**Background**

Many homes have a bath on a tiled wall with hot and cold pipes already in place, and want one fitting to fill the bath and feed a hand shower. We need an exposed, wall-mounted bath/shower mixer tap with separate hot and cold handles and a fixed spout. Hose and hand shower are sold separately. Plumbers fit it; all ages use it, often with soapy hands.

**Goals**

- At 3 bar: 20 l/min to the bath, 15 l/min to the shower.
- Each handle goes from shut to fully open within half a turn, with at most 1 N·m at 10 bar.
- Shower selection holds from 0.5 bar at the hose outlet. It returns to the bath by itself when the water is shut, with the shower hung 1.2 m above the tap.
- Wearing valve parts and the outlet screen can be replaced from trade stock with the tap on the wall.
- Factory cost: €40 at 20,000 a year.

**Constraints**

- Wall sockets: G1/2 female, nominally 150 mm apart but found at 135 to 165 mm, flush with the tiles or up to 12 mm deep. Tile holes up to 40 mm across must be hidden.
- Hose connection: G1/2 male, pointing down.
- Water leaves 170 to 230 mm from the wall. Overall width at most 240 mm; mass at most 2.5 kg.
- Working pressure to 10 bar, test pressure 16 bar, water to 80 °C.
- The hose may lie in bathwater: no backflow into the mains (EN 1717).
- 200 N downward at the spout's tip must not bend anything permanently or start a leak.
- A handle forced against its end of travel withstands 6 N·m.

The maker is a general sanitary-fittings factory with machining, moulding, presswork, tube bending, brazing, forging, several kinds of casting, polishing and plating. Its suppliers cover seals, technical ceramics, springs, fasteners, extrusions and packaging.

# The design

Distances are from the finished wall, heights from the inlet axes.

**1. The hand on the spout sets the strength, not the water**

The spout's tip is about 217 mm out, so 200 N there puts about 22 N·m into each wall connection. At 16 bar, a flat wall 3 mm thick over a 24 mm wide channel sees about 1.6 × 24² / (2 × 3²) = 51 MPa. Cast brass CC754S yields at about 120 MPa, so 3 mm walls are enough, and they keep mass and metal cost down.

**2. One hollow body**

Two 29 mm square valve blocks stand on the 150 mm inlet centres. A bridge joins them and the spout grows from its middle.
- Separate blocks, bridge tube and spout would be simpler to make, but each joint would need sealing and some would carry the hand load.
- A forging cannot form the closed chamber in the bridge, 121 mm long, and drilling it would leave plugs.

So the body is one gravity die casting round a sand core. At 20,000 a year the die is worth having. The core needs an opening at each port. Seats and threads get machining stock and are cut from four sides: front, back, below and along the tilted mouth.

**3. Meeting pipes that are in the wrong place**

Straight connectors suit only pipes 150 mm apart. Pipes at 135 or 165 mm are 7.5 mm off at each side, so each wall union has its ends 10 mm off each other and is turned to suit. The two together reach 130 to 170 mm.

The union's straight tail is 24 mm long: 12 mm of thread in the socket and 12 mm to pass the tiles, so that the crank starts in front of them. With an 18 mm tail, a socket 12 mm deep would need a tile hole of at least 33 mm.

The union's neck is 20 mm across with an 11 mm bore, but it runs at 47° to the pipe. Square to its run it is only 13.5 mm thick, with a section modulus of about 327 mm³. The hand load gives 21.3 N·m / 327 mm³ = 65 MPa. The tail, at the socket's face, sees less: 23.0 N·m / 432 mm³ = 53 MPa. The unions are cored castings in the body's brass.

The large end carries G3/4 along its whole length. A cover plate, 65 mm square and 24 mm deep, runs on this thread until its rim is within a quarter turn, 0.45 mm, of the tiles, so one plate suits flush and deep sockets. Its size follows from the 40 mm tile hole, which can lie 10 mm off centre: 2 × (20 + 10) = 60 mm. It is drawn from 0.6 mm stainless steel, because it carries no load.

**4. A joint that a plumber can close**

A union nut pulls a flanged nipple onto a flat washer of hard fibre, 24 x 15 x 2 mm. The nipple is a separate piece because the nut's 21.5 mm hole passes neither the 24 mm flange nor the 29 mm block. It screws into the body with thread locker, so that the nut cannot undo it.

A rubber washer could be clamped with only an estimated 1.5 kN and would begin to rock at 1.5 kN × 12 mm = 18 N·m, while 200 N at the very tip gives 18.5. Fibre lets the nut clamp it with 3 kN: 3 kN × 12 mm = 36 N·m. The fitting instructions ask for 20 N·m on the nut. Even at a friction of 0.25 that gives 20 N·m / (0.29 + 0.25 × (14.3 + 11.4)) mm = 3.0 kN.

**5. Valves: a quarter turn on ceramic discs**

A rubber washer on a 12 mm seat must lift 35 / (π × 12) = 0.93 mm to open 35 mm². On a 1.5 mm pitch that is 0.62 of a turn, over the limit, and the washer wears each time it is screwed shut. Lapped alumina discs open in 90°.

The ports leave 35 mm² per valve. At 3 bar with a flow coefficient of 0.6 that passes about 31 l/min. In series with a 36 l/min aerator insert, one valve gives about 23 l/min before other losses.

The cartridge has the trade's G1/2 thread and its 8 mm, 24-tooth stem, and comes out from the front. The fixed disc is lapped on both faces. Turned over, it makes the valve open the other way, so hot and cold share all their parts.

At 6 N·m the stem's 6.6 mm neck, with the end of the 3.3 mm tapping hole in it, sees 113 MPa in shear, equal to about 196 MPa in tension. Lugs in the housing stop the blade, so the discs do not take this load.

**6. Handles that end up square**

The stem's teeth alone set a handle only in 15° steps. An acetal adapter with ribs that fit any of 14 grooves in the handle brings this to within 1.1°. The handle snaps on, so no screw shows.

The handles flare to about 43 mm: 1 N·m then needs 23 N at each side. At least 32 mm stays free between handle and spout for fingers. The cost aim decides for hollow zinc die castings; solid brass forgings would take far more metal and machining.

**7. A diverter that forgets**

A hand-turned selector would stay on the shower and wet the next user. Here a lifted knob moves a rubber poppet 7 mm between two seats. At rest it shuts the hose; lifted, it shuts the spout.

- Lifting: the poppet is a flat 3/8 inch tap washer, 15.5 mm across, as no shop would sell a moulding of our own. On a flat seat the water would press it down on (15.5 / 12)² = 1.7 times the area of the 12 mm rim that the lower seat has instead. With both valves open at 3 bar, 3 × 62² / (62² + 36²) = 2.2 bar stands over it: 25 N on the rim, against 42 N. The same pressure pushes the 5 mm stem upwards with 2.2 bar × 20 mm² = 4 N. Spring, weight and O-ring, together up to 7 N, bring the pull on the knob to about 28 N.
- Holding: 0.5 bar on the 12 mm upper seat gives 5.7 N, against 4.5 N of spring and about 0.5 N of weight.
- Returning: the same 5.0 N must beat the water standing in the hose and the stem's O-ring, estimated at 1.5 to 3.0 N. That O-ring is therefore squeezed only 12%. But the upper seat is flat, so the water can press on the whole poppet: 0.118 bar × 189 mm² = 2.2 N. With 3.0 N that makes 5.2 N, and the poppet can stay up. The sleeve must get a narrow rim round its 12 mm port, which isn't in the model yet; it brings the water's share down towards 0.118 bar × 113 mm² = 1.3 N.

Once reset, the mixing chamber is open to the air through the spout, which guards against backflow. Check valves would add pressure loss and parts that scale up.

The brass sleeve with the upper seat goes in from below. The hose spigot, which has the lower seat, shuts it in with 0.2 mm of play, so the spigot's tightening force goes into the body and not through the sleeve.

**8. The outlet**

The mouth is tilted 25° so that the stream leaves forwards. It takes an M24 x 1 aerator, a size found in any shop.

**Making**

- Gravity die cast round cores: body, unions.
- Turned brass CW617N: nuts, nipples, cartridge housings, valve stems, sleeve, spigot, diverter stem, aerator housing. Flats, windows and blades are milled, key sockets and stop lugs broached, the valve stem's teeth hobbed.
- Zinc die cast: handles. Hot forged brass: knob.
- Blanked, drawn and pierced: cover plates.
- Injection moulded acetal: adapters.
- EPDM: base seals moulded, aerator washer die-cut.
- Coiled stainless steel: return spring.
- Bought: ceramic discs, O-rings, fibre washers, the poppet's tap washer, thrust and spring washers, clips, screws, aerator insert.
- Visible metal is chromed, except the unions' threads, and the key sockets leave room for the plating.

**Assembly**

1. Nipples through the nuts and into the body.
2. Poppet and spring onto the diverter stem, and these into the sleeve. Sleeve in from below, knob on, then the spigot with thread locker.
3. Cartridges built and screwed in; aerator in.
4. Leak test. With the valves shut, adapters and handles on, square to the blocks.
5. On site: unions, cover plates, washers, nuts, these tightened to 20 N·m.

**Check against the brief**

| Target | Verdict |
|---|---|
| Pipes 135–165 mm apart | Met: 130–170 |
| Sockets flush to 12 mm deep | Met to about 14 mm, with 12 mm of thread engaged; at 12 mm deep the union's crank starts in front of the tiles, so a hole that passes the 21 mm tail is enough |
| 40 mm tile holes hidden | Met |
| G1/2 hose connection, pointing down | Met |
| Water 170–230 mm out | Met: 204–219 over the sockets' range |
| Width 240 mm | Met: 215 |
| Mass 2.5 kg | Met: about 2.2 kg |
| Bath and shower flow | To be tested |
| Half a turn | Met: 90° |
| 1 N·m at 10 bar | To be tested: estimated 0.83, and 0.99 with the thickest base seal |
| 6 N·m at the stops | Strength met by calculation: about 200 MPa in the stem, of some 250, and 6 N·m / (7 mm × 8 × 6.4 mm²) = 17 MPa on the adapter's eight ribs, of some 60 for acetal. That the cartridge does not unscrew is to be tested |
| 16 bar, 80 °C | Walls met by calculation; seals to be tested |
| 200 N at the tip | No permanent bending: 65 MPa, of some 120. Leak: to be tested; by calculation the washer joints begin to rock at 36 N·m and get 18.5 |
| Shower holds at 0.5 bar | Met by calculation: 5.7 N against 5.0 N |
| Diverter returns | Not in the worst case: 5.0 N against 5.2 N. The upper seat needs its rim, then a test |
| Backflow, EN 1717 | To be tested, with that rim |
| Trade spares | Met for thread, stem teeth, aerator and the diverter's tap washer. All are reached with the tap on the wall, the washer by breaking the hose spigot's thread locker and unscrewing it. Each maker's headwork is to be tried, and each maker's washer, as its 4 mm hole has to stretch over the stem's 8.5 mm head |
| €40 | Not costed: parts, plating and assembly have to be priced at 20,000 a year. Zinc handles, 3 mm walls and shared hot and cold parts serve it |

**Trade-offs, and what stays open**

- Open: the diverter lacks 0.2 N with a dry, thick O-ring and the shower hung high, and has 5.7 − 5.0 = 0.7 N to spare for holding. The guard against backflow hangs on this return. Even the rim leaves it less than 0.7 N, and a spring 0.5 N softer would use up most of that. More squeeze would seal better but stop the return; with a thin cord the squeeze falls below 10%.
- At 10 bar, with both handles fully open, the knob takes a pull of about 77 N: 7.5 bar × (113 − 20) mm² = 70 N from the water, and 7 N from spring, weight and O-ring. Turning the handles down first eases it, but not every soapy hand will manage. This stays open: the lower seat's rim must get smaller, or the buyer must say what pull is allowed, and has not yet been heard.
- The guide's O-ring falls to about 8% squeeze with the thinnest cord and the sleeve to one side of its bore. The 16 bar test must include this case; if it leaks, the O-ring's recess in the body must get narrower.
- The handle's flare is up to 9 mm thick and will be porous in the middle.
- On flush sockets the cover plate sits further back, and 9 to 14 mm of bare brass thread shows between it and the nut.

**Still open: the washer joints under the hand load, the diverter's return with its new seat, the pull on the knob, and the table's other open points**

All hold up the release, the first two because of leaks and backflow.

design.py (build123d, millimetres) builds the pieces and their assembly, and ends with product, the parts list, where each made piece names the folder of its shop programs. Its other words: bodies: what moves as one, the first standing still; joins: how the copies of a body hold; joints: a tree, each at 0 in the pose drawn; holds_by: the pair that keeps a setting, or hand, or load; stops: copies that meet at the end of a range; springs: their two ends; order: each copy with the way it comes from, and how far; show: about six seconds of the product at work; stands: false if it is held, hung or bolted down; mounted: what a wall, door or bench holds; yearly: how many are made in a year; spec: the ratings, loads, sizes and flows of such a product. Part 1 of 2:

FILE: design.py
"""Wall-mounted two-handle bath/shower mixer with ceramic-disc valves and a self-resetting diverter."""
import functools
import math

from build123d import *


# Standard threads: (major diameter, pitch)
G12, G34 = (20.955, 1.814), (26.441, 1.814)  # G1/2 and G3/4 of ISO 228: wall ends, hose outlet, cartridges and union nuts
M4, M18, M22, M24 = (4, 0.7), (18, 1), (22, 1), (24, 1)  # M24 x 1 is the aerator thread of EN 246
RELIEF = 2.8  # run-out of a pipe thread
DRAFT = 1
NIP = 0.2  # squeeze on each face of a flat rubber washer
O_RINGS = {"Nipple": (15.5, 1.5), "Housing": (18, 2), "Stem": (7.5, 1.5), "Sleeve": (17, 1.5),
           "Guide": (11, 1.5), "Spigot": (20, 1.5), "Diverter": (4.8, 1.5)}  # bore and cord

# Layout: distances are from the wall, heights from the inlet axes
CENTRES, AXIS_Z = 150, 35
OUTLET, OUTLET_Z, TILT = 206, -30, 25
DIVERTER = 102.5
TRAVEL, LIFT = 90, 7  # of handle and knob

# Body, outside
BLOCK, BLOCK_BACK, BLOCK_L = 29, 46.5, 56
BLOCK_FRONT = BLOCK_BACK + BLOCK_L
EDGE_R, END_R = 2, 0.8
BRIDGE_BACK, BRIDGE_FRONT, BRIDGE_R = 60, 90, 4
ROOT, ROOT_W, ROOT_R, TOP_R = 112, 33, 13, 420  # where the spout leaves the bridge
BOSS_D, BOSS_Z = 28, -18
MOUTH_D, MOUTH_R = 31, 1
# Spout sections: top and bottom (distance, height), width, then (flat, crown, shoulder) of the top and of the underside
SPOUT = [((140, 11.3), (137, -14.7), 32.5, (27, 0.1, 3), (28.5, 0.3, 2.2)),
         ((167, 8.3), (161, -15.6), 32, (24.5, 0.4, 4.8), (28.5, 1.5, 3.2)),
         ((193.5, 5), (178, -18.3), 32, (22, 0.9, 7.5), (29, 4.5, 6.8)),
         ((204, -0.5), (184, -22.5), 32, (22, 2, 10.5), (29, 7.3, 10.8)),
         ((211.5, -8.5), (187, -26.5), 31.5, (21.5, 3.1, 13), (28.5, 8.8, 13.5))]
KNEE = 2  # the section at which the spout turns down
MOUTH_TOP, MOUTH_UNDER = (20.5, 3.9, 15), (28.5, 9.4, 15)

# Body, inside
WALL, CORE_R = 3, 2
LEAD_IN, LEAD_ANGLE = 0.35, 30  # opens each bore's mouth to more than its O-ring
RING_D, RING_H = 25, 1  # seat of the cartridge's flange
VALVE = BLOCK_FRONT + RING_H
VALVE_BORE, CHAMBER_TOP = 21.5, -11
SEAT_Z, SEAT_BORE, SEAT_WALL = -25.3, 11, 4  # valve seat, from the flange's seat
INLET_BORE, INLET_THREAD = 18.3, 11
FLOOR_Z, PARTITION, CEILING_Z = -8.5, (-2, 2.5), 9.5  # levels of the diverter's two chambers
RECESS_D, RECESS_Z = 25.8, -15.5  # the hose spigot's flange is tightened against the floor of this recess
SPIGOT_BORE, SLEEVE_BORE, CEILING_D = 22.6, 20, 17
GUIDE_SEAL, GUIDE_SEAL_H, GUIDE_BORE = 13.5, 2, 11.2
AERATOR_SEAT, AERATOR_THREAD, THROAT = 6, (1.5, 4.5), 15  # for any M24 x 1 aerator of EN 246
MOUTH_BORE = 24.2  # before the thread for the aerator's shell, and behind it as its undercut

# Cover plate
COVER, COVER_H, COVER_R, COVER_EDGE = 65, 24, 6, 3
DISH_D, DISH_FLOOR, DISH_H, DISH_R = 34.5, 31.5, 1.5, 1.5
DISH_Z = COVER_H - DISH_H
NOTCH_W, NOTCH_TO = 4.5, 14.8
TURN_D, TURN_ARC = 24.5, 348  # the hole's edge is pressed to one turn of G3/4, from notch to notch
TURN_RISE = G34[1] * TURN_ARC / 360
SHEET = 0.6

# Wall union, nut and nipple
UNION_BACK, OFFSET = -25, 10
TAIL_END, TAIL_THREAD, TAIL_BORE = -0.5, 16.5, 14  # long enough for the crank to clear the tiles when the socket is 12 mm deep
UNION_HEEL, UNION_BORE = 8, 15  # G3/4 runs to the heel, so the cover also meets a wall whose socket is flush
NECK_D, NECK_BORE, NECK_FOOT, NECK_HEAD = 20, 11, TAIL_END - 0.2, UNION_HEEL + 0.5
UNION_AF, UNION_FLATS = 21.7, 16  # cast flats for a 22 mm spanner, which stand clear of the wall
INLET_WASHER = (24, UNION_BORE, 2)  # outside, bore, thickness; hard fibre, so that the nut can clamp it with 3 kN
NUT_BACK, NUT_D, NUT_L, NUT_CHAMFER, NUT_HOLE = 25, 32, 13.5, 1.5, 21.5
NUT_AF, NUT_FLAT, NUT_BLEND = 30, 8, 4
NUT_LIP, NUT_RELIEF = 2.5, 27
LIP_Z = NUT_BACK + NUT_L - NUT_LIP - BLOCK_BACK
NIPPLE_D = 20.5
NIPPLE_FLANGE, NIPPLE_T, NIPPLE_TIP = 24, 2, 9
NIPPLE_GROOVE = (15.9, 0, 2.2)  # every groove is (diameter, from, to)
UNION_FACE = BLOCK_BACK + LIP_Z - NIPPLE_T - INLET_WASHER[2]
KEY_AF, KEY_PILOT = 10.1, 10.3  # nipples and hose spigot take a 10 mm key of ISO 2936 after plating

# G1/2 quarter-turn cartridge; z is from its flange's seat
NOSE_D, NOSE_Z, THREAD_Z = 18.5, -25, -10
COLLAR_D, COLLAR_T, HEX_AF, HEX_TOP = 24, 2.5, 17, 9
HOUSING_GROOVE = (18.2, -RELIEF, 0)
DISC_BORE, STEM_BORE, THRUST_Z, THRUST_T = 16, 10, -7.5, 0.5
LUG_Z, LUG_H, LUG_BORE = -13.5, 3.5, 13.3  # stop lugs
LUG_RELIEF = (DISC_BORE, LUG_Z + LUG_H, LUG_Z + LUG_H + 1.5)  # room for the broach's chips
WINDOW_X, WINDOW_H = 5, 4
SLOT_SPAN, SLOT_W, SLOT_L = 17.2, 2.5, 7.4  # grooves for the fixed disc's lugs; the wall behind them backs the base seal
DISC_D, DISC_Z, FIXED_T, MOVING_T = 15.8, -18, 3, 4  # the discs meet at DISC_Z
PORT_D, PORT_WEB = 12, 1.6
BASE_SEAL = (DISC_BORE + 0.4, PORT_D + 1, 5.4)  # free size: it grips in the nose, is squeezed 20% and swells inward to the ports
BASE_SEAL_Z = (SEAT_Z + DISC_Z - FIXED_T - BASE_SEAL[2]) / 2
STEM_D, STEM_TOP, STEM_TAP, SHOULDER_D = STEM_BORE - 0.06, 24, 7.2, 13
STEM_GROOVES = [(7.6, -4, -2), (7.6, 1, 3)]
CLIP_D, CLIP_T, CLIP_Z = 8, 1, HEX_TOP + 0.2  # DIN 6799
BLADE_D, BLADE_W, BLADE_IN, DISC_PLAY = 15.4, 5, 1.5, 0.2
BLADE_Z, BLADE_TOP = DISC_Z + MOVING_T - BLADE_IN, LUG_Z + LUG_H
FLATS_TOP = BLADE_TOP + 0.2
TEETH, SPLINE_D, SPLINE_ROOT, SPLINE_LAND = 24, 8, 6.65, 0.15  # the 8 x 24 serration of trade G1/2 headworks, so that their spares fit
SPLINE_L, NECK_Z = 8, HEX_TOP + 3
STEM_NECKS = [(CLIP_D, CLIP_Z, CLIP_Z + CLIP_T + 0.05), (6.6, NECK_Z, STEM_TOP - SPLINE_L)]  # for clip and hob

# Handle and knob: length, dome radius, then (half width at the foot, lean, flare) of the sides' middles and of their corners
HANDLE = (42, 42.5, (14.5, 0.02, 9.5), (14.1, 0.02, 8))
KNOB = (20, 34, (8.25, 0.03, 1.5), (8.1, 0.03, 1.2))
HANDLE_R, KNOB_R = (2, 1.6, 1), (2, 0.9, 0.5)  # radii of the corners at foot and head, and of the rim
KNOB_Z, DOT_D, DOT_H = 20, 2, 0.4
KNOB_BORE, KNOB_TAP, KNOB_RELIEF = 11.5, 7.6, (4.1, 1.4)  # the relief clears the stem's run-out
HOLLOW, HOLLOW_R, HUB_D, DOME_T = 25.6, 4, 18, 2.5
SNAP_D, SNAP_W = 14.2, 3
RING_RECESS, RING_RECESS_H = RING_D + 2, 0.5  # keeps the handle's rim off the body's cast ring

# Adapter between stem and handle
ADAPTER_Z, ADAPTER_D, ADAPTER_L = STEM_TOP - SPLINE_L, 13.2, 10
ADAPTER_FLANGE, ADAPTER_T, SCREW_HOLE = 17, 1.5, 4.5
RIB_D, RIB_W, GROOVES = 14.8, 1.5, 14  # 14 grooves over the stem's 24 teeth set the handle square within 1.1 degrees
GROOVE_ANGLES = [k * 360 / GROOVES for k in range(GROOVES)]
RIB_ANGLES = [a for a in GROOVE_ANGLES if 25 < a % 90 < 65]  # between the prongs
PRONG_D, PRONG_W, PRONG_T, PRONG_L = 12.5, 3.6, 1.2, 8.5
BARB_D, BARB_Z, BARB_RAMP = 13.7, ADAPTER_L + PRONG_L - 2, 0.35  # the ramp lets the handle go at a pull of about 80 N

# Diverter; it resets itself and so vents the hose through the spout (EN 1717, type HC); z is the height over the inlet axes
GUIDE_D, SPIGOT_END = 11, -29
SPIGOT_FLANGE = RECESS_D - 0.2
POPPET_D, POPPET_HOLE, POPPET_T = 15.5, 4, 4  # free size of a 3/8 inch flat tap washer; it is stretched over the stem
HOSE_RIM = (12, 1)  # outside and height of the lower seat's rim; it is small, so that the water presses the poppet down with little force
POPPET_BORE, SPOUT_PORT, LOWER_SEAT = 17, 12, -12.5
KEY_RELIEF = (12, -17, -15)  # room for the broach's chips under the lower seat
UPPER_SEAT = LOWER_SEAT + POPPET_T + LIFT
SLEEVE_D, SLEEVE_NECK, GUIDE_TOP = SLEEVE_BORE - 0.1, 16, 28
SLEEVE_FOOT = FLOOR_Z + 0.2  # clear of the spigot: spring and water press the sleeve up, the thread doesn't
PORT_TOP, PORT_H = 8, 5
SLEEVE_PORTS = [(5, FLOOR_Z + 1.5), (3.5, PORT_TOP - PORT_H)]  # half width of the pillars and lower edge
SLEEVE_GROOVE, SPIGOT_GROOVE = (17.6, -0.5, 1.5), (20.2, RECESS_Z, RECESS_Z + 2.2)
ROD_D, ROD_HOLE, ROD_SHOULDER, ROD_TIP = 5, 5.1, 28.5, 35
ROD_COLLAR, ROD_COLLAR_T = 9, 1.2
ROD_HEAD, ROD_END, ROD_SLOT = 8.5, LOWER_SEAT - 3, 1.5  # a screwdriver holds it while the knob is tightened
ROD_SEAL = (7.65, 25, 26.8)  # its O-ring, 60 Shore A and greased, is squeezed only 12%, so that the spring returns the stem
ROD_WASHER = (9, 5.3, 1)  # ISO 7092; it closes the O-ring's bore
SPRING_BORE, SPRING_FOOT, SPRING_TOP = 9.2, 10, ROD_SEAL[1] - ROD_WASHER[2]
SPRING_D, SPRING_WIRE, SPRING_COILS, SPRING_FREE = 8.5, 0.5, 7, 36  # 3.4 N at rest, 4.5 N lifted
STOP_D, STOP_Z = 7, SPRING_TOP - LIFT - 0.8  # meets the washer before a hard pull can strip the poppet
ROD_NECKS = [(ROD_D, LOWER_SEAT, LOWER_SEAT + POPPET_T), (ROD_D, LOWER_SEAT + POPPET_T + ROD_COLLAR_T, SPRING_FOOT - ROD_COLLAR_T)]

# Aerator; z is from the spout's mouth
AERATOR_OUT, AERATOR_AF, AERATOR_FLAT, AERATOR_R = 6.5, 22, 3, 1.5
AERATOR_TOP, AERATOR_RELIEF = 5.5, (22.6, 0, 1.5)
INSERT_D, RIM_D, RIM_T = 20, 21.2, 2
CELL_D, CELL_PITCH = 2.8, 3.4  # the insert's flow straightener
AERATOR_WASHER = (21, THROAT, 2.5)  # it lies in the housing, on the insert's rim
RIM_Z = AERATOR_SEAT - AERATOR_WASHER[2] + 2 * NIP - RIM_T


def chamfered(d, z, size):
    """The end of a shaft at z; a negative size if the shaft lies below it."""
    return [(d - 2 * abs(size), z), (d, z + size)]


# Turned contours: (diameter, z) from the free end
NIPPLE_OUT = [*chamfered(M18[0], NIPPLE_TIP, -0.7), (M18[0], 0), (NIPPLE_D, 0), (NIPPLE_D, LIP_Z),
              (NIPPLE_FLANGE, LIP_Z), (NIPPLE_FLANGE, LIP_Z - NIPPLE_T)]
NUT_FRONT, NUT_REAR = chamfered(NUT_D, NUT_L, -NUT_CHAMFER), chamfered(NUT_D, 0, 0.4)
UNION_OUT = [*chamfered(G34[0], UNION_FACE, -1.2), (G34[0], UNION_HEEL)]
TAIL_OUT = [*chamfered(G12[0], UNION_BACK, 1.2), (G12[0], TAIL_END)]
HOUSING_OUT = [*chamfered(NOSE_D, NOSE_Z, 0.3), (NOSE_D, THREAD_Z), (G12[0], THREAD_Z + 1.3), (G12[0], 0), (COLLAR_D, 0), (COLLAR_D, COLLAR_T)]
HOUSING_HEAD = [(HEX_AF - 0.4, HEX_TOP), (HEX_AF + 3, HEX_TOP - 1), (HEX_AF + 3, COLLAR_T), (COLLAR_D, COLLAR_T)]
HOUSING_IN = [(DISC_BORE, NOSE_Z), (DISC_BORE, LUG_Z), (LUG_BORE, LUG_Z), (LUG_BORE, THRUST_Z),
              (STEM_BORE + 0.6, THRUST_Z), (STEM_BORE, THRUST_Z + 0.8)]
STEM_OUT = [*chamfered(SPLINE_D, STEM_TOP, -0.4), (SPLINE_D, NECK_Z), (STEM_D, NECK_Z - 1),
            (STEM_D, THRUST_Z - THRUST_T), (SHOULDER_D, THRUST_Z - THRUST_T), (SHOULDER_D, BLADE_TOP)]
SLEEVE_OUT = [*chamfered(GUIDE_D, GUIDE_TOP, -0.5), (GUIDE_D, CEILING_Z), (SLEEVE_NECK, CEILING_Z), (SLEEVE_NECK, PARTITION[1]),
              (SLEEVE_D, PARTITION[1]), (SLEEVE_D, SLEEVE_FOOT)]
SLEEVE_IN = [(POPPET_BORE, SLEEVE_FOOT), (POPPET_BORE, UPPER_SEAT), (SPOUT_PORT, UPPER_SEAT), (SPOUT_PORT, PORT_TOP), (SPRING_BORE, PORT_TOP)]
SPIGOT_OUT = [*chamfered(G12[0], SPIGOT_END, 1.2), (G12[0], BOSS_Z), (SPIGOT_FLANGE, BOSS_Z)]
SPIGOT_HEAD = [*chamfered(M22[0], FLOOR_Z, -0.7), (M22[0], RECESS_Z), (SPIGOT_FLANGE, RECESS_Z)]
SPIGOT_IN = [(POPPET_BORE, FLOOR_Z), (POPPET_BORE, LOWER_SEAT - HOSE_RIM[1]), (HOSE_RIM[0], LOWER_SEAT - HOSE_RIM[1]),
             (HOSE_RIM[0], LOWER_SEAT), (KEY_PILOT, LOWER_SEAT)]
ROD_OUT = [*chamfered(M4[0], ROD_TIP, -0.5), (M4[0], ROD_SHOULDER), *chamfered(ROD_D, ROD_SHOULDER, -0.2),
           (ROD_D, STOP_Z), (STOP_D, STOP_Z), (STOP_D, SPRING_FOOT), (ROD_COLLAR, SPRING_FOOT)]
ROD_FOOT = [*chamfered(ROD_HEAD, ROD_END, 1), (ROD_HEAD, ROD_NECKS[1][1]), (ROD_COLLAR, ROD_NECKS[1][2])]
AERATOR_RIM = chamfered(M24[0], AERATOR_TOP, -0.5)
AERATOR_IN = [(RIM_D, AERATOR_TOP), (RIM_D, RIM_Z), (INSERT_D, RIM_Z), (INSERT_D, -AERATOR_OUT)]

UP = (Align.CENTER, Align.CENTER, Align.MIN)
OUTLET_AT = Pos(0, -OUTLET, OUTLET_Z) * Rot(-TILT, 0, 0)
MOUTH = OUTLET_AT * Pos(0, 0, AERATOR_OUT)  # its z points into the spout
SIDES = (-1, 1)  # hot, cold


def on_inlet(side, distance):
    """A place on an inlet's axis, with z pointing away from the wall."""
    return Pos(side * CENTRES / 2, -distance, 0) * Rot(90, 0, 0)


def turned(contour, grooves=()):
    """A solid of revolution from (diameter, z) points, less grooves (diameter, from, to)."""
    points = [(0, contour[0][1]), *((d / 2, z) for d, z in contour), (0, contour[-1][1])]
    with BuildPart() as part:
        with BuildSketch(Plane.XZ):
            with BuildLine():
                Polyline(*dict.fromkeys(points), close=True)
            make_face()
            for d, low, high in grooves:
                with Locations((d / 2, low)):
                    Rectangle(20, high - low, align=Align.MIN, mode=Mode.SUBTRACT)
        revolve(axis=Axis.Z)
    return part.part


def stepped(start, *steps):
    """A stepped bore or pin along z; each step is (diameter, the z at which it ends)."""
    starts = [start, *(z for _, z in steps)]
    return turned([point for (d, z), z0 in zip(steps, starts) for point in ((d, z0), (d, z))])


def spout_section(top, bottom, width, upper, lower, wall=0, draft=0):
    """A cross-section of the spout: crowned top and underside, joined to flat sides by conic shoulders."""
    top, bottom = Vector(0, -top[0], top[1]), Vector(0, -bottom[0], bottom[1])
    half, up = (top - bottom).length / 2, (top - bottom).normalized()
    lean = (half - (upper[2] + lower[2]) / 2) * math.tan(math.radians(draft))
    side = width / 2 - lean

    def at(x, h):
        return (top + bottom) / 2 + Vector(x * (1 - 2 * wall / width), 0, 0) + up * h * (1 - wall / half)

    with BuildLine() as outline:
        for way, (flat, crown, shoulder) in ((1, upper), (-1, lower)):
            slope = 2 * math.atan(2 * crown / flat)
            corner = half - crown - (side - flat / 2) * math.tan(slope)
            ThreePointArc(at(-flat / 2, way * (half - crown)), at(0, way * half), at(flat / 2, way * (half - crown)))
            for s in SIDES:
                Bezier(at(s * flat / 2, way * (half - crown)), at(s * side, way * corner), at(s * side, way * (half - shoulder)),
                       weights=[1, math.cos(math.pi / 4 - slope / 2), 1])
        for s in SIDES:
            parting = [at(s * width / 2, (lower[2] - upper[2]) / 2)] if draft else []
            Polyline(at(s * side, half - upper[2]), *parting, at(s * side, lower[2] - half))
    return Face(outline.wire())


def spout_sections(wall=0, draft=0, stock=0):
    front, back = ((MOUTH * Pos(0, s * MOUTH_D / 2, -stock)).position for s in SIDES)
    mouth = ((-front.Y, front.Z), (-back.Y, back.Z), MOUTH_D, MOUTH_TOP, MOUTH_UNDER)
    return [spout_section(*row, wall, draft) for row in (*SPOUT, mouth)]

@functools.cache
def body_outside(draft=0, stock=0):
    """The body as polished; as cast it has draft, and stock on the faces that are machined."""
    with BuildPart() as body:
        with BuildSketch() as plan:
            with Locations((0, -BLOCK_FRONT)), GridLocations(CENTRES, 0, 2, 1):
                Rectangle(BLOCK, BLOCK_L + stock, align=(Align.CENTER, Align.MIN))
            with Locations((0, -BRIDGE_BACK)):
                Rectangle(CENTRES, BRIDGE_FRONT - BRIDGE_BACK, align=(Align.CENTER, Align.MAX))
                Rectangle(ROOT_W, ROOT + 1 - BRIDGE_BACK, align=(Align.CENTER, Align.MAX))
            for x, radius in ((ROOT_W / 2, ROOT_R), ((CENTRES - BLOCK) / 2, BRIDGE_R)):
                fillet([v for v in plan.vertices() if abs(abs(v.X) - x) < 0.01 and BRIDGE_BACK - 1 < -v.Y < BRIDGE_FRONT + 1], radius)
        extrude(amount=BLOCK / 2, both=True, taper=draft)
        split(bisect_by=Plane.XZ.offset(ROOT), keep=Keep.BOTTOM)
        with BuildSketch(Plane.YZ):  # the top falls away from the bridge
            with BuildLine():
                fall = CenterArc((-BRIDGE_FRONT, BLOCK / 2 - TOP_R), TOP_R, 90, 5)
                Polyline(fall @ 1, fall @ 1 + (0, 5), fall @ 0 + (0, 5), fall @ 0)
            make_face()
        extrude(amount=CENTRES / 3, both=True, mode=Mode.SUBTRACT)
        rim = [e for e in body.edges() if abs(e.center().Z) > BLOCK / 3 and (e.center() - Vector(0, -BRIDGE_FRONT, BLOCK / 2)).length > 1]
        fillet([e for e in rim if all(abs(e.center().Y + end) > 0.5 for end in (BLOCK_BACK - stock, BLOCK_FRONT, ROOT))], EDGE_R)  # all but the ends
        fillet([e for e in body.edges() if abs(e.center().Y + BLOCK_FRONT) < 0.5 and abs(e.center().X) > CENTRES / 3 and abs(e.center().Z) > BLOCK / 3], END_R)
        sections = [body.faces().sort_by(Axis.Y)[0], *spout_sections(0, draft, stock)]
        loft(sections[:KNEE + 2])
        loft(sections[KNEE + 1:])
        with Locations((0, -DIVERTER)):
            add(turned([(BOSS_D, BOSS_Z - stock), (BOSS_D + 1, BOSS_Z + 2), (BOSS_D + 3, 0.6 - BLOCK / 2)]))
        with Locations(*[on_inlet(s, BLOCK_FRONT - 1) for s in SIDES]):
            Cylinder(RING_D / 2, 1 + RING_H + stock, align=UP)
    return body.part


def room(width, near, far, low, high):
    """A round-cornered box, between two distances from the wall and two heights."""
    with BuildPart() as box:
        with Locations((0, -(near + far) / 2, low)):
            Box(width, far - near, high - low, align=UP)
        fillet(box.edges(), CORE_R)
    return box.part

@functools.cache
def body_rooms():
    """The cored waterways."""
    inner, seat, reach = BLOCK / 2 - WALL, VALVE + SEAT_Z, ROOT_W / 2 - WALL
    with BuildPart() as rooms:
        first = spout_section((BRIDGE_FRONT, BLOCK / 2), (BRIDGE_FRONT, -BLOCK / 2), ROOT_W, *SPOUT[0][3:], WALL)
        loft([first, *spout_sections(WALL)], ruled=True)
        add(room(2 * ROOT_W, BRIDGE_BACK, DIVERTER + reach + WALL, -BLOCK, PARTITION[1]), mode=Mode.SUBTRACT)
        with Locations((0, -DIVERTER, CEILING_Z - 1)):  # boss for the guide's seal
            Cone(CEILING_D / 2 + 0.5, CEILING_D / 2 + 3, WALL + 1, align=UP, mode=Mode.SUBTRACT)
        with Locations(MOUTH):  # the aerator's seat
            Cylinder(MOUTH_D / 2 + 2, AERATOR_SEAT + WALL, align=UP, mode=Mode.SUBTRACT)
        add(room(CENTRES - BLOCK, BRIDGE_BACK + WALL, BRIDGE_FRONT - WALL, -inner, inner))  # mixing chamber
        add(room(2 * reach - 1, BRIDGE_FRONT - 3 * WALL, DIVERTER + reach, FLOOR_Z, PARTITION[0]))  # its tongue under the partition
        add(room(CENTRES, seat + 1.5, BRIDGE_FRONT - WALL - 0.5, CORE_R - inner, inner - CORE_R))  # ports from the valves
        with GridLocations(CENTRES, 0, 2, 1):
            add(room(2 * inner, BLOCK_BACK + INLET_THREAD - 2, seat - SEAT_WALL, -inner, inner))
            add(room(2 * inner, seat + 1.2, VALVE + CHAMBER_TOP, -inner, inner))
    return rooms.part


def lead_in(d, z, way):
    """The cone at the mouth of a bore that runs from z, up or down."""
    return turned([(d + 2 * LEAD_IN, z), (d - 2 * LEAD_IN, z + way * 2 * LEAD_IN / math.tan(math.radians(LEAD_ANGLE)))])


def make_body():
    with BuildPart() as body:
        add(body_outside())
        fillet(body.faces().filter_by(Plane(MOUTH))[0].edges(), MOUTH_R)
        add(body_rooms(), mode=Mode.SUBTRACT)
        with Locations(*[on_inlet(s, VALVE) for s in SIDES]):
            add(stepped(0, (VALVE_BORE, -RELIEF), (G12[0], CHAMBER_TOP - 1), (G12[0] - 2, SEAT_Z), (SEAT_BORE, SEAT_Z - SEAT_WALL - 1)), mode=Mode.SUBTRACT)
            add(lead_in(VALVE_BORE, 0, -1), mode=Mode.SUBTRACT)
        with Locations(*[on_inlet(s, BLOCK_BACK) for s in SIDES]):
            add(stepped(0, (INLET_BORE, NIPPLE_GROOVE[2]), (M18[0], INLET_THREAD)), mode=Mode.SUBTRACT)
            add(lead_in(INLET_BORE, 0, 1), mode=Mode.SUBTRACT)
        with Locations((0, -DIVERTER)):
            add(stepped(BOSS_Z, (RECESS_D, RECESS_Z), (SPIGOT_BORE, SPIGOT_GROOVE[2]), (M22[0], FLOOR_Z + 1), (SLEEVE_BORE, PARTITION[1] + 1),
                        (CEILING_D, CEILING_Z), (GUIDE_SEAL, CEILING_Z + GUIDE_SEAL_H), (GUIDE_BORE, BLOCK)), mode=Mode.SUBTRACT)
            for d, z in ((SPIGOT_BORE, RECESS_Z), (SLEEVE_BORE, PARTITION[0]), (GUIDE_SEAL, CEILING_Z)):
                add(lead_in(d, z, 1), mode=Mode.SUBTRACT)
        with Locations(MOUTH):
            add(stepped(-1, (MOUTH_BORE, AERATOR_THREAD[0]), (M24[0], AERATOR_THREAD[1]), (MOUTH_BORE, AERATOR_SEAT),
                        (THROAT, AERATOR_SEAT + WALL + 1)), mode=Mode.SUBTRACT)
    return body.part


def union_neck(bore=False):
    """The cranked neck between the union's ends, or the waterway in it."""
    with BuildPart() as neck:
        with BuildSketch(Plane.XY.offset(NECK_FOOT)):
            with Locations((0, -OFFSET)):
                Circle((NECK_BORE if bore else NECK_D) / 2)
        crank = Vector(0, OFFSET, NECK_HEAD - NECK_FOOT)
        extrude(amount=crank.length, dir=crank.normalized())
    return neck.part


def union_bore():
    with BuildPart() as bore:
        add(union_neck(bore=True))
        add(turned([(NECK_BORE, NECK_HEAD), (UNION_BORE, NECK_HEAD + 3), (UNION_BORE, UNION_FACE)]))
        with Locations((0, -OFFSET)):
            add(turned([(NECK_BORE, NECK_FOOT), (TAIL_BORE, NECK_FOOT - 3), (TAIL_BORE, UNION_BACK)]))
    return bore.part


def union_flats():
    """What the spanner's two flats take off the large end."""
    with BuildPart() as flats:
        with BuildSketch(Plane.XZ):
            with Locations((UNION_AF / 2, 0)):
                Polygon((0, 0), (5, 0), (5, UNION_FLATS + 2), (0, UNION_FLATS), align=None)
            mirror(about=Plane.YZ)
        extrude(amount=G34[0], both=True)
    return flats.part


def make_union():
    with BuildPart() as union:
        add(turned([*UNION_OUT, (0, UNION_HEEL - 1)]))
        add(union_flats(), mode=Mode.SUBTRACT)
        with Locations((0, -OFFSET)):
            add(turned([*TAIL_OUT, (0, TAIL_END + 1)]))
        add(union_neck())
        add(union_bore(), mode=Mode.SUBTRACT)
    return union.part


def cover_form(inset=0):
    """The cover plate's outside, or with inset its inside."""
    top, lean = COVER_H - inset, inset * math.tan(math.atan2(2 * DISH_H, DISH_D - DISH_FLOOR) / 2)
    with BuildPart() as form:
        with BuildSketch():
            RectangleRounded(COVER - 2 * inset, COVER - 2 * inset, COVER_R - inset)
        extrude(amount=top)
        fillet(form.edges().group_by(Axis.Z)[-1], COVER_EDGE - inset)
        with Locations((0, 0, top - DISH_H)):
            Cone(DISH_FLOOR / 2 + lean, DISH_D / 2 + lean, DISH_H, align=UP, mode=Mode.SUBTRACT)
        floor, rim = form.edges(Select.LAST).filter_by(GeomType.CIRCLE).sort_by(SortBy.RADIUS)
        fillet(rim, DISH_R + SHEET - inset)
        fillet(floor, DISH_R + inset)
    return form.part


def cover_lip():
    """The band round the hole that twists from the dish's floor to a turn of the union's G3/4."""
    with BuildLine() as band:
        CenterArc((0, 0), NOTCH_TO, 0, TURN_ARC)
        Helix(G34[1], TURN_RISE, TURN_D / 2, center=(0, 0, -TURN_RISE / 2))
    return Pos(0, 0, DISH_Z) * Rot(0, 0, -TURN_ARC / 2) * Face.make_surface_from_curves(*band.edges())


def make_cover_plate():
    with BuildPart() as cover:
        add(cover_form())
        add(cover_form(SHEET), mode=Mode.SUBTRACT)
        Cylinder(NOTCH_TO, COVER_H, align=UP, mode=Mode.SUBTRACT)
        add(Solid.extrude(cover_lip(), (0, 0, -SHEET)))
        with BuildSketch():
            Circle(G34[0] / 2)  # the turn is drawn to the thread's major diameter only
            Rectangle(NOTCH_TO, NOTCH_W, align=(Align.MAX, Align.CENTER))
        extrude(amount=COVER_H, mode=Mode.SUBTRACT)
    return cover.part


def nut_flats():
    with BuildSketch() as section:
        Circle(NUT_D / 2)
        Rectangle(NUT_AF, 2 * NUT_D, mode=Mode.INTERSECT)
        fillet(section.vertices(), NUT_BLEND)
    return section.sketch


def make_union_nut():
    lip = NUT_L - NUT_LIP
    with BuildPart() as nut:
        add(turned(NUT_FRONT + NUT_REAR[::-1]))
        add(stepped(0, (G34[0], lip - RELIEF), (NUT_RELIEF, lip), (NUT_HOLE, NUT_L)), mode=Mode.SUBTRACT)
        with BuildSketch(Plane.XY.offset(NUT_L - NUT_FLAT)):
            Circle(NUT_D)
            add(nut_flats(), mode=Mode.SUBTRACT)
        extrude(amount=NUT_FLAT, mode=Mode.SUBTRACT)
    return nut.part


def key_socket(low, high):
    with BuildPart() as socket:
        with BuildSketch(Plane.XY.offset(low)):
            RegularPolygon(KEY_AF / 2, 6, major_radius=False)
            Circle(KEY_PILOT / 2)
        extrude(amount=high - low)
    return socket.part


def make_nipple():
    with BuildPart() as nipple:
        add(turned(NIPPLE_OUT, [NIPPLE_GROOVE]))
        add(key_socket(LIP_Z - NIPPLE_T, NIPPLE_TIP), mode=Mode.SUBTRACT)
    return nipple.part


def ring(outside, bore, height):
    with BuildPart() as part:
        Cylinder(outside / 2, height, align=UP)
        Cylinder(bore / 2, height, align=UP, mode=Mode.SUBTRACT)
    return part.part


def make_inlet_washer():
    return ring(*INLET_WASHER)


def make_base_seal():
    return ring(*BASE_SEAL)


def make_poppet_seal():
    return ring(POPPET_D, POPPET_HOLE, POPPET_T)


def make_aerator_washer():
    return ring(*AERATOR_WASHER)


def make_return_spring():
    return ring(SPRING_D, SPRING_D - 2 * SPRING_WIRE, SPRING_TOP - SPRING_FOOT)


def make_o_ring(name):
    bore, cord = O_RINGS[name]
    with BuildPart() as o_ring:
        Torus((bore + cord) / 2, cord / 2)
    return o_ring.part


def stop_pocket():
    """What the stem's blade sweeps; the two lugs that remain are its stops."""
    with BuildSketch() as pocket:
        Circle(DISC_BORE / 2 - 0.05)
        with PolarLocations(BLADE_W / 2 / math.sin(math.radians(TRAVEL / 2)), 2, 90):
            Rectangle(DISC_BORE, DISC_BORE, rotation=-45, align=Align.MIN, mode=Mode.SUBTRACT)
    return pocket.sketch


def make_cartridge_housing():
    with BuildPart() as housing:
        add(turned(HOUSING_OUT + HOUSING_HEAD[::-1], [HOUSING_GROOVE]))
        with BuildSketch(Plane.XY.offset(COLLAR_T)):
            Circle(COLLAR_D / 2)
            RegularPolygon(HEX_AF / 2, 6, major_radius=False, mode=Mode.SUBTRACT)
        extrude(amount=HEX_TOP, mode=Mode.SUBTRACT)
        add(turned([*HOUSING_IN, (STEM_BORE, HEX_TOP)]), mode=Mode.SUBTRACT)
        add(stepped(LUG_RELIEF[1], (LUG_RELIEF[0], LUG_RELIEF[2])), mode=Mode.SUBTRACT)
        with BuildSketch(Plane.XY.offset(LUG_Z)):
            add(stop_pocket())
        extrude(amount=LUG_H, mode=Mode.SUBTRACT)
        with Locations((0, 0, LUG_Z - WINDOW_H)), GridLocations(2 * WINDOW_X + NOSE_D, 0, 2, 1):
            Box(NOSE_D, NOSE_D, WINDOW_H, align=UP, mode=Mode.SUBTRACT)
        with BuildSketch(Plane.XY.offset(NOSE_Z)):
            SlotOverall(SLOT_SPAN, SLOT_W, rotation=90)
        extrude(amount=SLOT_L, mode=Mode.SUBTRACT)
    return housing.part


def spline_outline(play=0):
    points = []
    for tooth in range(TEETH):
        for d, step in ((SPLINE_D, 0), (SPLINE_ROOT, 0.5)):
            points += [Vector(d / 2 + play, s * SPLINE_LAND / 2).rotate(Axis.Z, (tooth + step) * 360 / TEETH) for s in SIDES]
    with BuildSketch() as outline:
        Polygon(*points, align=None)
    return outline.sketch


def make_valve_stem():
    with BuildPart() as stem:
        add(turned([*STEM_OUT, (BLADE_D, BLADE_TOP), (BLADE_D, BLADE_Z)], STEM_GROOVES + STEM_NECKS))
        with BuildSketch(Plane.XY.offset(BLADE_Z)):
            Circle(DISC_BORE)
            Rectangle(DISC_BORE, BLADE_W, mode=Mode.SUBTRACT)
        extrude(amount=FLATS_TOP - BLADE_Z, mode=Mode.SUBTRACT)
        with BuildSketch(Plane.XY.offset(STEM_TOP)):
            Circle(STEM_D)
            add(spline_outline(), mode=Mode.SUBTRACT)
        extrude(amount=-SPLINE_L, mode=Mode.SUBTRACT)
        add(stepped(STEM_TOP, (M4[0], STEM_TOP - STEM_TAP), (M4[0] - M4[1], STEM_TOP - STEM_TAP - 1.2)), mode=Mode.SUBTRACT)
    return stem.part


def make_fixed_disc():
    """Lapped on both faces: turned over, it makes the valve open the other way."""
    with BuildPart() as disc:
        with BuildSketch():
            Circle(PORT_D / 2)
            Rectangle(PORT_D, PORT_WEB, mode=Mode.SUBTRACT)
            Rectangle(PORT_WEB, PORT_D, mode=Mode.SUBTRACT)
            with PolarLocations(0, 2):
                Rectangle(PORT_D, PORT_D, align=Align.MIN, mode=Mode.SUBTRACT)
        ports = extrude(amount=FIXED_T / 2, both=True, mode=Mode.PRIVATE)
        Cylinder(DISC_D / 2, FIXED_T)
        with BuildSketch():
            SlotOverall(SLOT_SPAN - DISC_PLAY, SLOT_W - DISC_PLAY, rotation=90)
        extrude(amount=FIXED_T / 2, both=True)
        add(ports, mode=Mode.SUBTRACT)
    return disc.part


def make_moving_disc():
    with BuildPart() as disc:
        with BuildSketch():
            Circle(DISC_D / 2)
            with PolarLocations(PORT_WEB / math.sqrt(2), 2, 90):
                Rectangle(DISC_D, DISC_D, rotation=-45, align=Align.MIN, mode=Mode.SUBTRACT)
        extrude(amount=MOVING_T)
        with Locations((0, 0, MOVING_T - BLADE_IN)):
            Box(DISC_D, BLADE_W + DISC_PLAY, BLADE_IN, align=UP, mode=Mode.SUBTRACT)
    return disc.part


def make_clip():
    """DIN 6799 size 8."""
    with BuildPart() as clip:
        add(ring(2 * CLIP_D, CLIP_D, CLIP_T))
        Box(CLIP_D * 0.88, CLIP_D, CLIP_T, align=(Align.CENTER, Align.MIN, Align.MIN), mode=Mode.SUBTRACT)
    return clip.part


def make_screw():
    """ISO 7045 M4 x 8."""
    with BuildPart() as screw:
        add(turned([(M4[0], -8), (M4[0], 0), (8, 0), (8, 1.4), (5, 3.1)]))
        with Locations((0, 0, 1.2)), PolarLocations(0, 2, angular_range=180):
            Box(4.4, 1, 2, align=UP, mode=Mode.SUBTRACT)
    return screw.part


def ribbed(angles, play=0):
    """The adapter's ribbed shank, or with play the handle's socket."""
    with BuildPart() as shank:
        with BuildSketch():
            with Locations(*[Rot(0, 0, a) for a in angles]):
                Rectangle(RIB_D / 2 + play, RIB_W + 2 * play, align=(Align.MIN, Align.CENTER))
            Circle(ADAPTER_D / 2 + play)
        extrude(amount=ADAPTER_L + 10 * play, taper=DRAFT)
    return shank.part


def barb_lanes():
    """The room under the four barbs, which the mould's fingers fill."""
    with BuildPart() as lanes:
        with BuildSketch():
            Rectangle(ADAPTER_FLANGE + 4, PRONG_W + 0.5)
            Rectangle(PRONG_W + 0.5, ADAPTER_FLANGE + 4)
        extrude(amount=BARB_Z + BARB_RAMP, taper=DRAFT)
        add(turned([(PRONG_D - 2 * BARB_Z * math.tan(math.radians(DRAFT)), 0), (PRONG_D, BARB_Z), (BARB_D, BARB_Z + BARB_RAMP)]), mode=Mode.SUBTRACT)
    return lanes.part

def make_adapter():
    top, bore = ADAPTER_L + PRONG_L, PRONG_D - 2 * PRONG_T
    with BuildPart() as adapter:
        add(turned([(BARB_D, ADAPTER_L), (BARB_D, BARB_Z + 2 * BARB_RAMP), (PRONG_D - 0.4, top)]))
        add(turned([(bore, ADAPTER_L), (bore + 0.3, top)]), mode=Mode.SUBTRACT)
        with BuildSketch(Plane.XY.offset(ADAPTER_L)):
            Rectangle(ADAPTER_FLANGE, PRONG_W)
            Rectangle(PRONG_W, ADAPTER_FLANGE)
        extrude(amount=PRONG_L, taper=DRAFT, mode=Mode.INTERSECT)
        Cylinder(ADAPTER_FLANGE / 2, ADAPTER_T, align=UP)
        add(ribbed(RIB_ANGLES))
        add(barb_lanes(), mode=Mode.SUBTRACT)
        extrude(spline_outline(0.04), amount=SPLINE_L, mode=Mode.SUBTRACT)
        Cylinder(SCREW_HOLE / 2, ADAPTER_L, align=UP, mode=Mode.SUBTRACT)
    return adapter.part


@functools.cache
def flared(shape, radii):
    """A square grip with crowned sides that flares up to a domed face."""
    length, dome, middle, corner = shape
    with BuildPart() as grip:
        for share in (0, 1 / 3, 2 / 3, 1):
            z = share * (length + 1)
            m, c = (foot + lean * z + flare * (z / length) ** 3 for foot, lean, flare in (middle, corner))
            with BuildSketch(Plane.XY.offset(z)) as section:
                with BuildLine():
                    for k in range(4):
                        ThreePointArc(*(Vector(p).rotate(Axis.Z, 90 * k) for p in ((c, -c), (m, 0), (c, c))))
                make_face()
                fillet(section.vertices(), radii[0] + (radii[1] - radii[0]) * share)
        loft()
        with Locations((0, 0, length - dome)):
            Sphere(dome, rotation=(0, 90, 0), mode=Mode.INTERSECT)
        fillet(grip.faces().filter_by(GeomType.SPHERE)[0].edges(), radii[2])
    return grip.part


def handle_hollow():
    """The room that the die's core leaves in the handle, round the hub and in it."""
    length, dome = HANDLE[:2]
    hub = ADAPTER_Z + ADAPTER_T
    with BuildPart() as hollow:
        with BuildSketch():
            RectangleRounded(HOLLOW, HOLLOW, HOLLOW_R)
        extrude(amount=length, taper=DRAFT)
        Cone(RING_RECESS / 2, RING_RECESS / 2 - 0.05, RING_RECESS_H, align=UP)
        with BuildSketch(Plane.XY.offset(hub)):
            Circle(HUB_D / 2)
        extrude(amount=length, taper=-DRAFT, mode=Mode.SUBTRACT)
        with Locations((0, 0, ADAPTER_Z)):
            add(ribbed(GROOVE_ANGLES, 0.05))
            Cone(ADAPTER_D / 2 + 0.04, ADAPTER_D / 2 + 0.04 - length * math.tan(math.radians(DRAFT)), length, align=UP)
        with Locations((0, 0, length - dome)):
            Sphere(dome - DOME_T, rotation=(0, 90, 0), mode=Mode.INTERSECT)
    return hollow.part

def handle_outside():
    with BuildPart() as handle:
        add(flared(HANDLE, HANDLE_R))
        with Locations((0, 0, HANDLE[0] - DOT_H)):
            Cone(DOT_D / 2 - 0.1, DOT_D / 2 + 0.1, 2 * DOT_H, align=UP, mode=Mode.SUBTRACT)
    return handle.part


def make_handle():
    with BuildPart() as handle:
        add(handle_outside())
        add(handle_hollow(), mode=Mode.SUBTRACT)
        with Locations((0, 0, ADAPTER_Z + BARB_Z)):  # groove for the adapter's barbs
            Cylinder(SNAP_D / 2, SNAP_W, align=UP, mode=Mode.SUBTRACT)
    return handle.part


def make_knob():
    floor = ROD_SHOULDER - KNOB_Z
    with BuildPart() as knob:
        add(flared(KNOB, KNOB_R))
        add(stepped(0, (KNOB_BORE, floor), (KNOB_RELIEF[0], floor + KNOB_RELIEF[1]), (M4[0], floor + KNOB_TAP), (M4[0] - M4[1], floor + KNOB_TAP + 1.1)), mode=Mode.SUBTRACT)
    return knob.part


def make_diverter_sleeve():
    with BuildPart() as sleeve:
        add(turned(SLEEVE_OUT, [SLEEVE_GROOVE]))
        add(turned(SLEEVE_IN), mode=Mode.SUBTRACT)
        add(stepped(PORT_TOP, (SPRING_BORE, ROD_SEAL[1]), (ROD_SEAL[0], ROD_SEAL[2]), (ROD_HOLE, GUIDE_TOP)), mode=Mode.SUBTRACT)
        for pillar, low in SLEEVE_PORTS:
            with Locations((0, 0, low)), GridLocations(0, 2 * pillar + SLEEVE_D, 1, 2):
                Box(SLEEVE_D, SLEEVE_D, PORT_H, align=UP, mode=Mode.SUBTRACT)
    return sleeve.part


def make_hose_spigot():
    with BuildPart() as spigot:
        add(turned(SPIGOT_OUT + SPIGOT_HEAD[::-1], [SPIGOT_GROOVE]))
        add(turned(SPIGOT_IN), mode=Mode.SUBTRACT)
        add(stepped(KEY_RELIEF[1], (KEY_RELIEF[0], KEY_RELIEF[2]), (KEY_PILOT, LOWER_SEAT)), mode=Mode.SUBTRACT)
        add(key_socket(SPIGOT_END, KEY_RELIEF[1]), mode=Mode.SUBTRACT)
    return spigot.part


def make_diverter_stem():
    with BuildPart() as stem:
        add(turned(ROD_OUT + ROD_FOOT[::-1], ROD_NECKS))
        with Locations((0, 0, ROD_END)):
            Box(ROD_COLLAR, ROD_SLOT, ROD_SLOT, align=UP, mode=Mode.SUBTRACT)
    return stem.part


def make_aerator_housing():
    with BuildPart() as housing:
        add(turned([*AERATOR_RIM, (M24[0], -AERATOR_OUT)], [AERATOR_RELIEF]))
        fillet(housing.edges().sort_by(Axis.Z)[0], AERATOR_R)
        add(turned(AERATOR_IN), mode=Mode.SUBTRACT)
        with Locations((0, 0, -AERATOR_OUT)), GridLocations(0, AERATOR_AF + 4, 1, 2):
            Box(M24[0], 4, AERATOR_FLAT, align=UP, mode=Mode.SUBTRACT)
    return housing.part


def make_aerator_insert():
    with BuildPart() as insert:
        add(stepped(0.5 - AERATOR_OUT, (INSERT_D - 0.1, RIM_Z), (RIM_D - 0.2, RIM_Z + RIM_T)))
        add(stepped(2.5 - AERATOR_OUT, (INSERT_D - 3, RIM_Z), (THROAT, RIM_Z + RIM_T)), mode=Mode.SUBTRACT)
        with BuildSketch():
            for row in range(3):
                with PolarLocations(row * CELL_PITCH, max(6 * row, 1)):
                    Circle(CELL_D / 2)
        extrude(amount=-AERATOR_OUT, mode=Mode.SUBTRACT)
    return insert.part


def middle(groove):
    return Pos(0, 0, (groove[1] + groove[2]) / 2)


if __name__ == "__main__":
    raised = Pos(0, 0, AXIS_Z)
    walls, inlets, valves = ([raised * on_inlet(s, d) for s in SIDES] for d in (0, BLOCK_BACK, VALVE))
    stems = [valve * Rot(0, 0, s * TRAVEL / 2) for valve, s in zip(valves, SIDES)]  # shut, against their stops
    diverter, mouth = raised * Pos(0, -DIVERTER), raised * MOUTH
    union, cover, nut, nipple = make_union(), make_cover_plate(), make_union_nut(), make_nipple()
    housing, stem, adapter, handle = make_cartridge_housing(), make_valve_stem(), make_adapter(), make_handle()
    assembly = Compound(children=[
        raised * make_body(),  # Body-1
        *[at * union for at in walls],  # Wall union
        *[at * cover for at in walls],  # Cover plate
        *[at * Pos(0, 0, UNION_FACE) * make_inlet_washer() for at in walls],  # Inlet washer
        *[at * Pos(0, 0, NUT_BACK) * nut for at in walls],  # Union nut
        *[at * nipple for at in inlets],  # Nipple
        *[at * middle(NIPPLE_GROOVE) * make_o_ring("Nipple") for at in inlets],  # Nipple O-ring
        *[at * housing for at in valves],  # Cartridge housing
        *[at * middle(HOUSING_GROOVE) * make_o_ring("Housing") for at in valves],  # Housing O-ring
        *[at * Pos(0, 0, BASE_SEAL_Z) * make_base_seal() for at in valves],  # Base seal
        *[at * Pos(0, 0, DISC_Z - FIXED_T / 2) * Rot(0, flip, 0) * make_fixed_disc() for at, flip in zip(valves, (0, 180))],  # Fixed disc
        *[at * Pos(0, 0, DISC_Z) * make_moving_disc() for at in stems],  # Moving disc
        *[at * stem for at in stems],  # Valve stem
        *[at * Pos(0, 0, THRUST_Z - THRUST_T) * ring(SHOULDER_D, STEM_BORE, THRUST_T) for at in stems],  # Thrust washer
        *[at * middle(g) * make_o_ring("Stem") for at in stems for g in STEM_GROOVES],  # Stem O-ring
        *[at * Pos(0, 0, CLIP_Z + 0.03) * make_clip() for at in valves],  # Clip
        *[at * Pos(0, 0, ADAPTER_Z) * Rot(0, 0, -90) * adapter for at in valves],  # Adapter
        *[at * Pos(0, 0, ADAPTER_Z + ADAPTER_L) * make_screw() for at in valves],  # Adapter screw
        *[at * Rot(0, 0, -90) * handle for at in valves],  # Handle
        diverter * make_diverter_sleeve(),  # Diverter sleeve-1
        diverter * middle(SLEEVE_GROOVE) * make_o_ring("Sleeve"),  # Sleeve O-ring-1
        diverter * Pos(0, 0, CEILING_Z + GUIDE_SEAL_H / 2) * make_o_ring("Guide"),  # Guide O-ring-1
        diverter * make_hose_spigot(),  # Hose spigot-1
        diverter * middle(SPIGOT_GROOVE) * make_o_ring("Spigot"),  # Spigot O-ring-1
        diverter * make_diverter_stem(),  # Diverter stem-1
        diverter * middle(ROD_SEAL) * make_o_ring("Diverter"),  # Diverter O-ring-1
        diverter * Pos(0, 0, SPRING_TOP) * ring(*ROD_WASHER),  # Spring washer-1
        diverter * Pos(0, 0, LOWER_SEAT) * make_poppet_seal(),  # Poppet seal-1
        diverter * Pos(0, 0, SPRING_FOOT) * make_return_spring(),  # Return spring-1
        diverter * Pos(0, 0, KNOB_Z) * make_knob(),  # Knob-1
        mouth * make_aerator_housing(),  # Aerator housing-1
        mouth * make_aerator_insert(),  # Aerator insert-1
        mouth * Pos(0, 0, RIM_Z + RIM_T - NIP) * make_aerator_washer(),  # Aerator washer-1
    ])


def thread(size, male, start, end, at=Location()):
    ends = [list((at * Pos(0, 0, z)).position) for z in (start, end)]
    return {"male": male, "d": size[0], "pitch": size[1], "from": ends[0], "to": ends[1]}


def made(folder, material, finish, *threads):
    return {"folder": folder, "material": material, "finish": finish, "threads": list(threads)}


def put(way, travel, *copies):
    return {"put": list(copies), "from": way, "travel": travel}


def point(distance, height, x=0):
    return [x, -distance, AXIS_Z + height]


FRONT, BACK, ABOVE, BELOW = [0, -1, 0], [0, 1, 0], [0, 0, 1], [0, 0, -1]
OUTFLOW = list(-Plane(MOUTH).z_dir)
VALVES = [("hot", 1, -1), ("cold", 2, 1)]  # joint, number of its copies, side
SPOUT_OUT, HOSE_OUT = list((Pos(0, 0, AXIS_Z) * OUTLET_AT * Pos(0, 0, 5)).position), point(DIVERTER, SPIGOT_END + 2)
SUPPLY = {name: point(UNION_BACK + 5, -OFFSET, side * CENTRES / 2) for name, _, side in VALVES}

product = {
    "name": "Wall-mounted two-handle bath/shower mixer",
    "yearly": 20000,
    "pieces": {
        "Body": made("body", "brass CC754S", "chrome",
                     *[thread(G12, False, -RELIEF, CHAMBER_TOP, on_inlet(s, VALVE)) for s in SIDES],
                     *[thread(M18, False, NIPPLE_GROOVE[2], NIPPLE_TIP, on_inlet(s, BLOCK_BACK)) for s in SIDES],
                     thread(M22, False, SPIGOT_GROOVE[2], FLOOR_Z, Pos(0, -DIVERTER)), thread(M24, False, *AERATOR_THREAD, MOUTH)),
        "Wall union": made("wall_union", "brass CC754S", "brass", thread(G34, True, UNION_FACE, UNION_HEEL),
                           thread(G12, True, UNION_BACK, UNION_BACK + TAIL_THREAD, Pos(0, -OFFSET))),
        "Cover plate": made("cover_plate", "stainless steel 304", "chrome", thread(G34, False, DISH_Z + TURN_RISE / 2, DISH_Z - TURN_RISE / 2 - SHEET)),
        "Inlet washer": {"bought": "hard fibre washer 24 x 15 x 2", "material": "vulcanised fibre", "finish": "grey plastic", "grams": 0.7},
        "Union nut": made("union_nut", "brass CW617N", "chrome", thread(G34, False, 0, NUT_L - NUT_LIP - RELIEF)),
        "Nipple": made("nipple", "brass CW617N", "chrome", thread(M18, True, NIPPLE_TIP, NIPPLE_GROOVE[2])),
        "Cartridge housing": made("cartridge_housing", "brass CW617N", "brass", thread(G12, True, THREAD_Z, -RELIEF)),
        "Valve stem": made("valve_stem", "brass CW617N", "brass", thread(M4, False, STEM_TOP, STEM_TOP - STEM_TAP)),
        "Base seal": made("base_seal", "rubber EPDM", "black rubber"),
        "Adapter": made("adapter", "acetal (POM)", "white plastic"),
        "Handle": made("handle", "zinc", "chrome"),
        "Diverter sleeve": made("diverter_sleeve", "brass CW617N", "chrome"),
        "Hose spigot": made("hose_spigot", "brass CW617N", "chrome", thread(G12, True, SPIGOT_END, BOSS_Z - RELIEF), thread(M22, True, FLOOR_Z, SPIGOT_GROOVE[2])),
        "Diverter stem": made("diverter_stem", "brass CW617N", "brass", thread(M4, True, ROD_TIP, ROD_SHOULDER + 1)),
        "Poppet seal": {"bought": "3/8 inch flat tap washer 15.5 x 4 x 4", "material": "rubber EPDM", "finish": "black rubber", "grams": 0.85},
        "Return spring": made("return_spring", "stainless steel 304", "stainless steel"),
        "Knob": made("knob", "brass CW617N", "chrome", thread(M4, False, KNOB_RELIEF[1], KNOB_TAP, Pos(0, 0, ROD_SHOULDER - KNOB_Z))),
        "Aerator housing": made("aerator_housing", "brass CW617N", "chrome", thread(M24, True, AERATOR_TOP, AERATOR_RELIEF[2])),
        "Aerator washer": made("aerator_washer", "rubber EPDM", "black rubber"),
        "Aerator insert": {"bought": "aerator insert for M24 housing, EN 246 class D, 36 l/min at 3 bar", "material": "acetal (POM)", "finish": "grey plastic", "grams": 2},
        "Fixed disc": {"bought": "lapped alumina fixed disc for G1/2 quarter-turn valve", "material": "ceramic", "finish": "white ceramic", "grams": 2},
        "Moving disc": {"bought": "lapped alumina moving disc for G1/2 quarter-turn valve", "material": "ceramic", "finish": "white ceramic", "grams": 1.5},
        "Thrust washer": {"bought": "acetal thrust washer 10 x 13 x 0.5", "material": "acetal (POM)", "finish": "white plastic", "grams": 0.04},
        "Spring washer": {"bought": "small washer ISO 7092 M5, A2", "material": "stainless steel 304", "finish": "stainless steel", "grams": 0.3},
        "Clip": {"bought": "DIN6799 8", "material": "stainless steel 304", "finish": "stainless steel"},
        "Adapter screw": {"bought": "ISO7045 M4x8", "material": "stainless steel 304", "finish": "stainless steel"},  # with a locking patch
        **{f"{name} O-ring": {"bought": f"ORING {bore}x{cord}", "material": "rubber EPDM", "finish": "black rubber"} for name, (bore, cord) in O_RINGS.items()},
    },
    "bodies": {
        "frame": ["Body-1"],
        **{f"{name} handle": [f"{piece}-{n}" for piece in ("Valve stem", "Moving disc", "Thrust washer", "Clip", "Adapter", "Adapter screw", "Handle")]
           + [f"Stem O-ring-{2 * n - 1}", f"Stem O-ring-{2 * n}"] for name, n, _ in VALVES},
        "diverter": ["Diverter stem-1", "Poppet seal-1", "Knob-1"],
    },
    "joins": [*[[f"Handle-{n}", f"Adapter-{n}", "snap"] for _, n, _ in VALVES],
              # These are screwed to a shoulder with thread locker, or a nut or the hand would undo them
              *[[copy, "Body-1", "glue"] for copy in ("Nipple-1", "Nipple-2", "Hose spigot-1")], ["Knob-1", "Diverter stem-1", "glue"]],
    "joints": [
        *[{"name": name, "type": "hinge", "on": "frame", "moves": f"{name} handle", "at": point(VALVE, 0, side * CENTRES / 2), "axis": [0, side, 0],
           "range": [0, TRAVEL], "holds_by": [f"Stem O-ring-{2 * n}", f"Cartridge housing-{n}"]} for name, n, side in VALVES],
        # The shower's back pressure holds the knob up; on its round stem it can also be turned
        {"name": "knob", "type": "turn-slide", "on": "frame", "moves": "diverter", "at": point(DIVERTER, 0), "axis": ABOVE, "range": {"slide": [0, LIFT]}},
    ],
    "stops": [
        *[{"joint": name, "at": end, "between": [f"Valve stem-{n}", f"Cartridge housing-{n}"]} for name, n, _ in VALVES for end in (0, TRAVEL)],
        {"joint": "knob.slide", "at": 0, "between": ["Poppet seal-1", "Hose spigot-1"]},
        {"joint": "knob.slide", "at": LIFT, "between": ["Poppet seal-1", "Diverter sleeve-1"]},
    ],
    "springs": [{"copy": "Return spring-1", "from": ["diverter", point(DIVERTER, SPRING_FOOT)], "to": ["frame", point(DIVERTER, SPRING_TOP)]}],
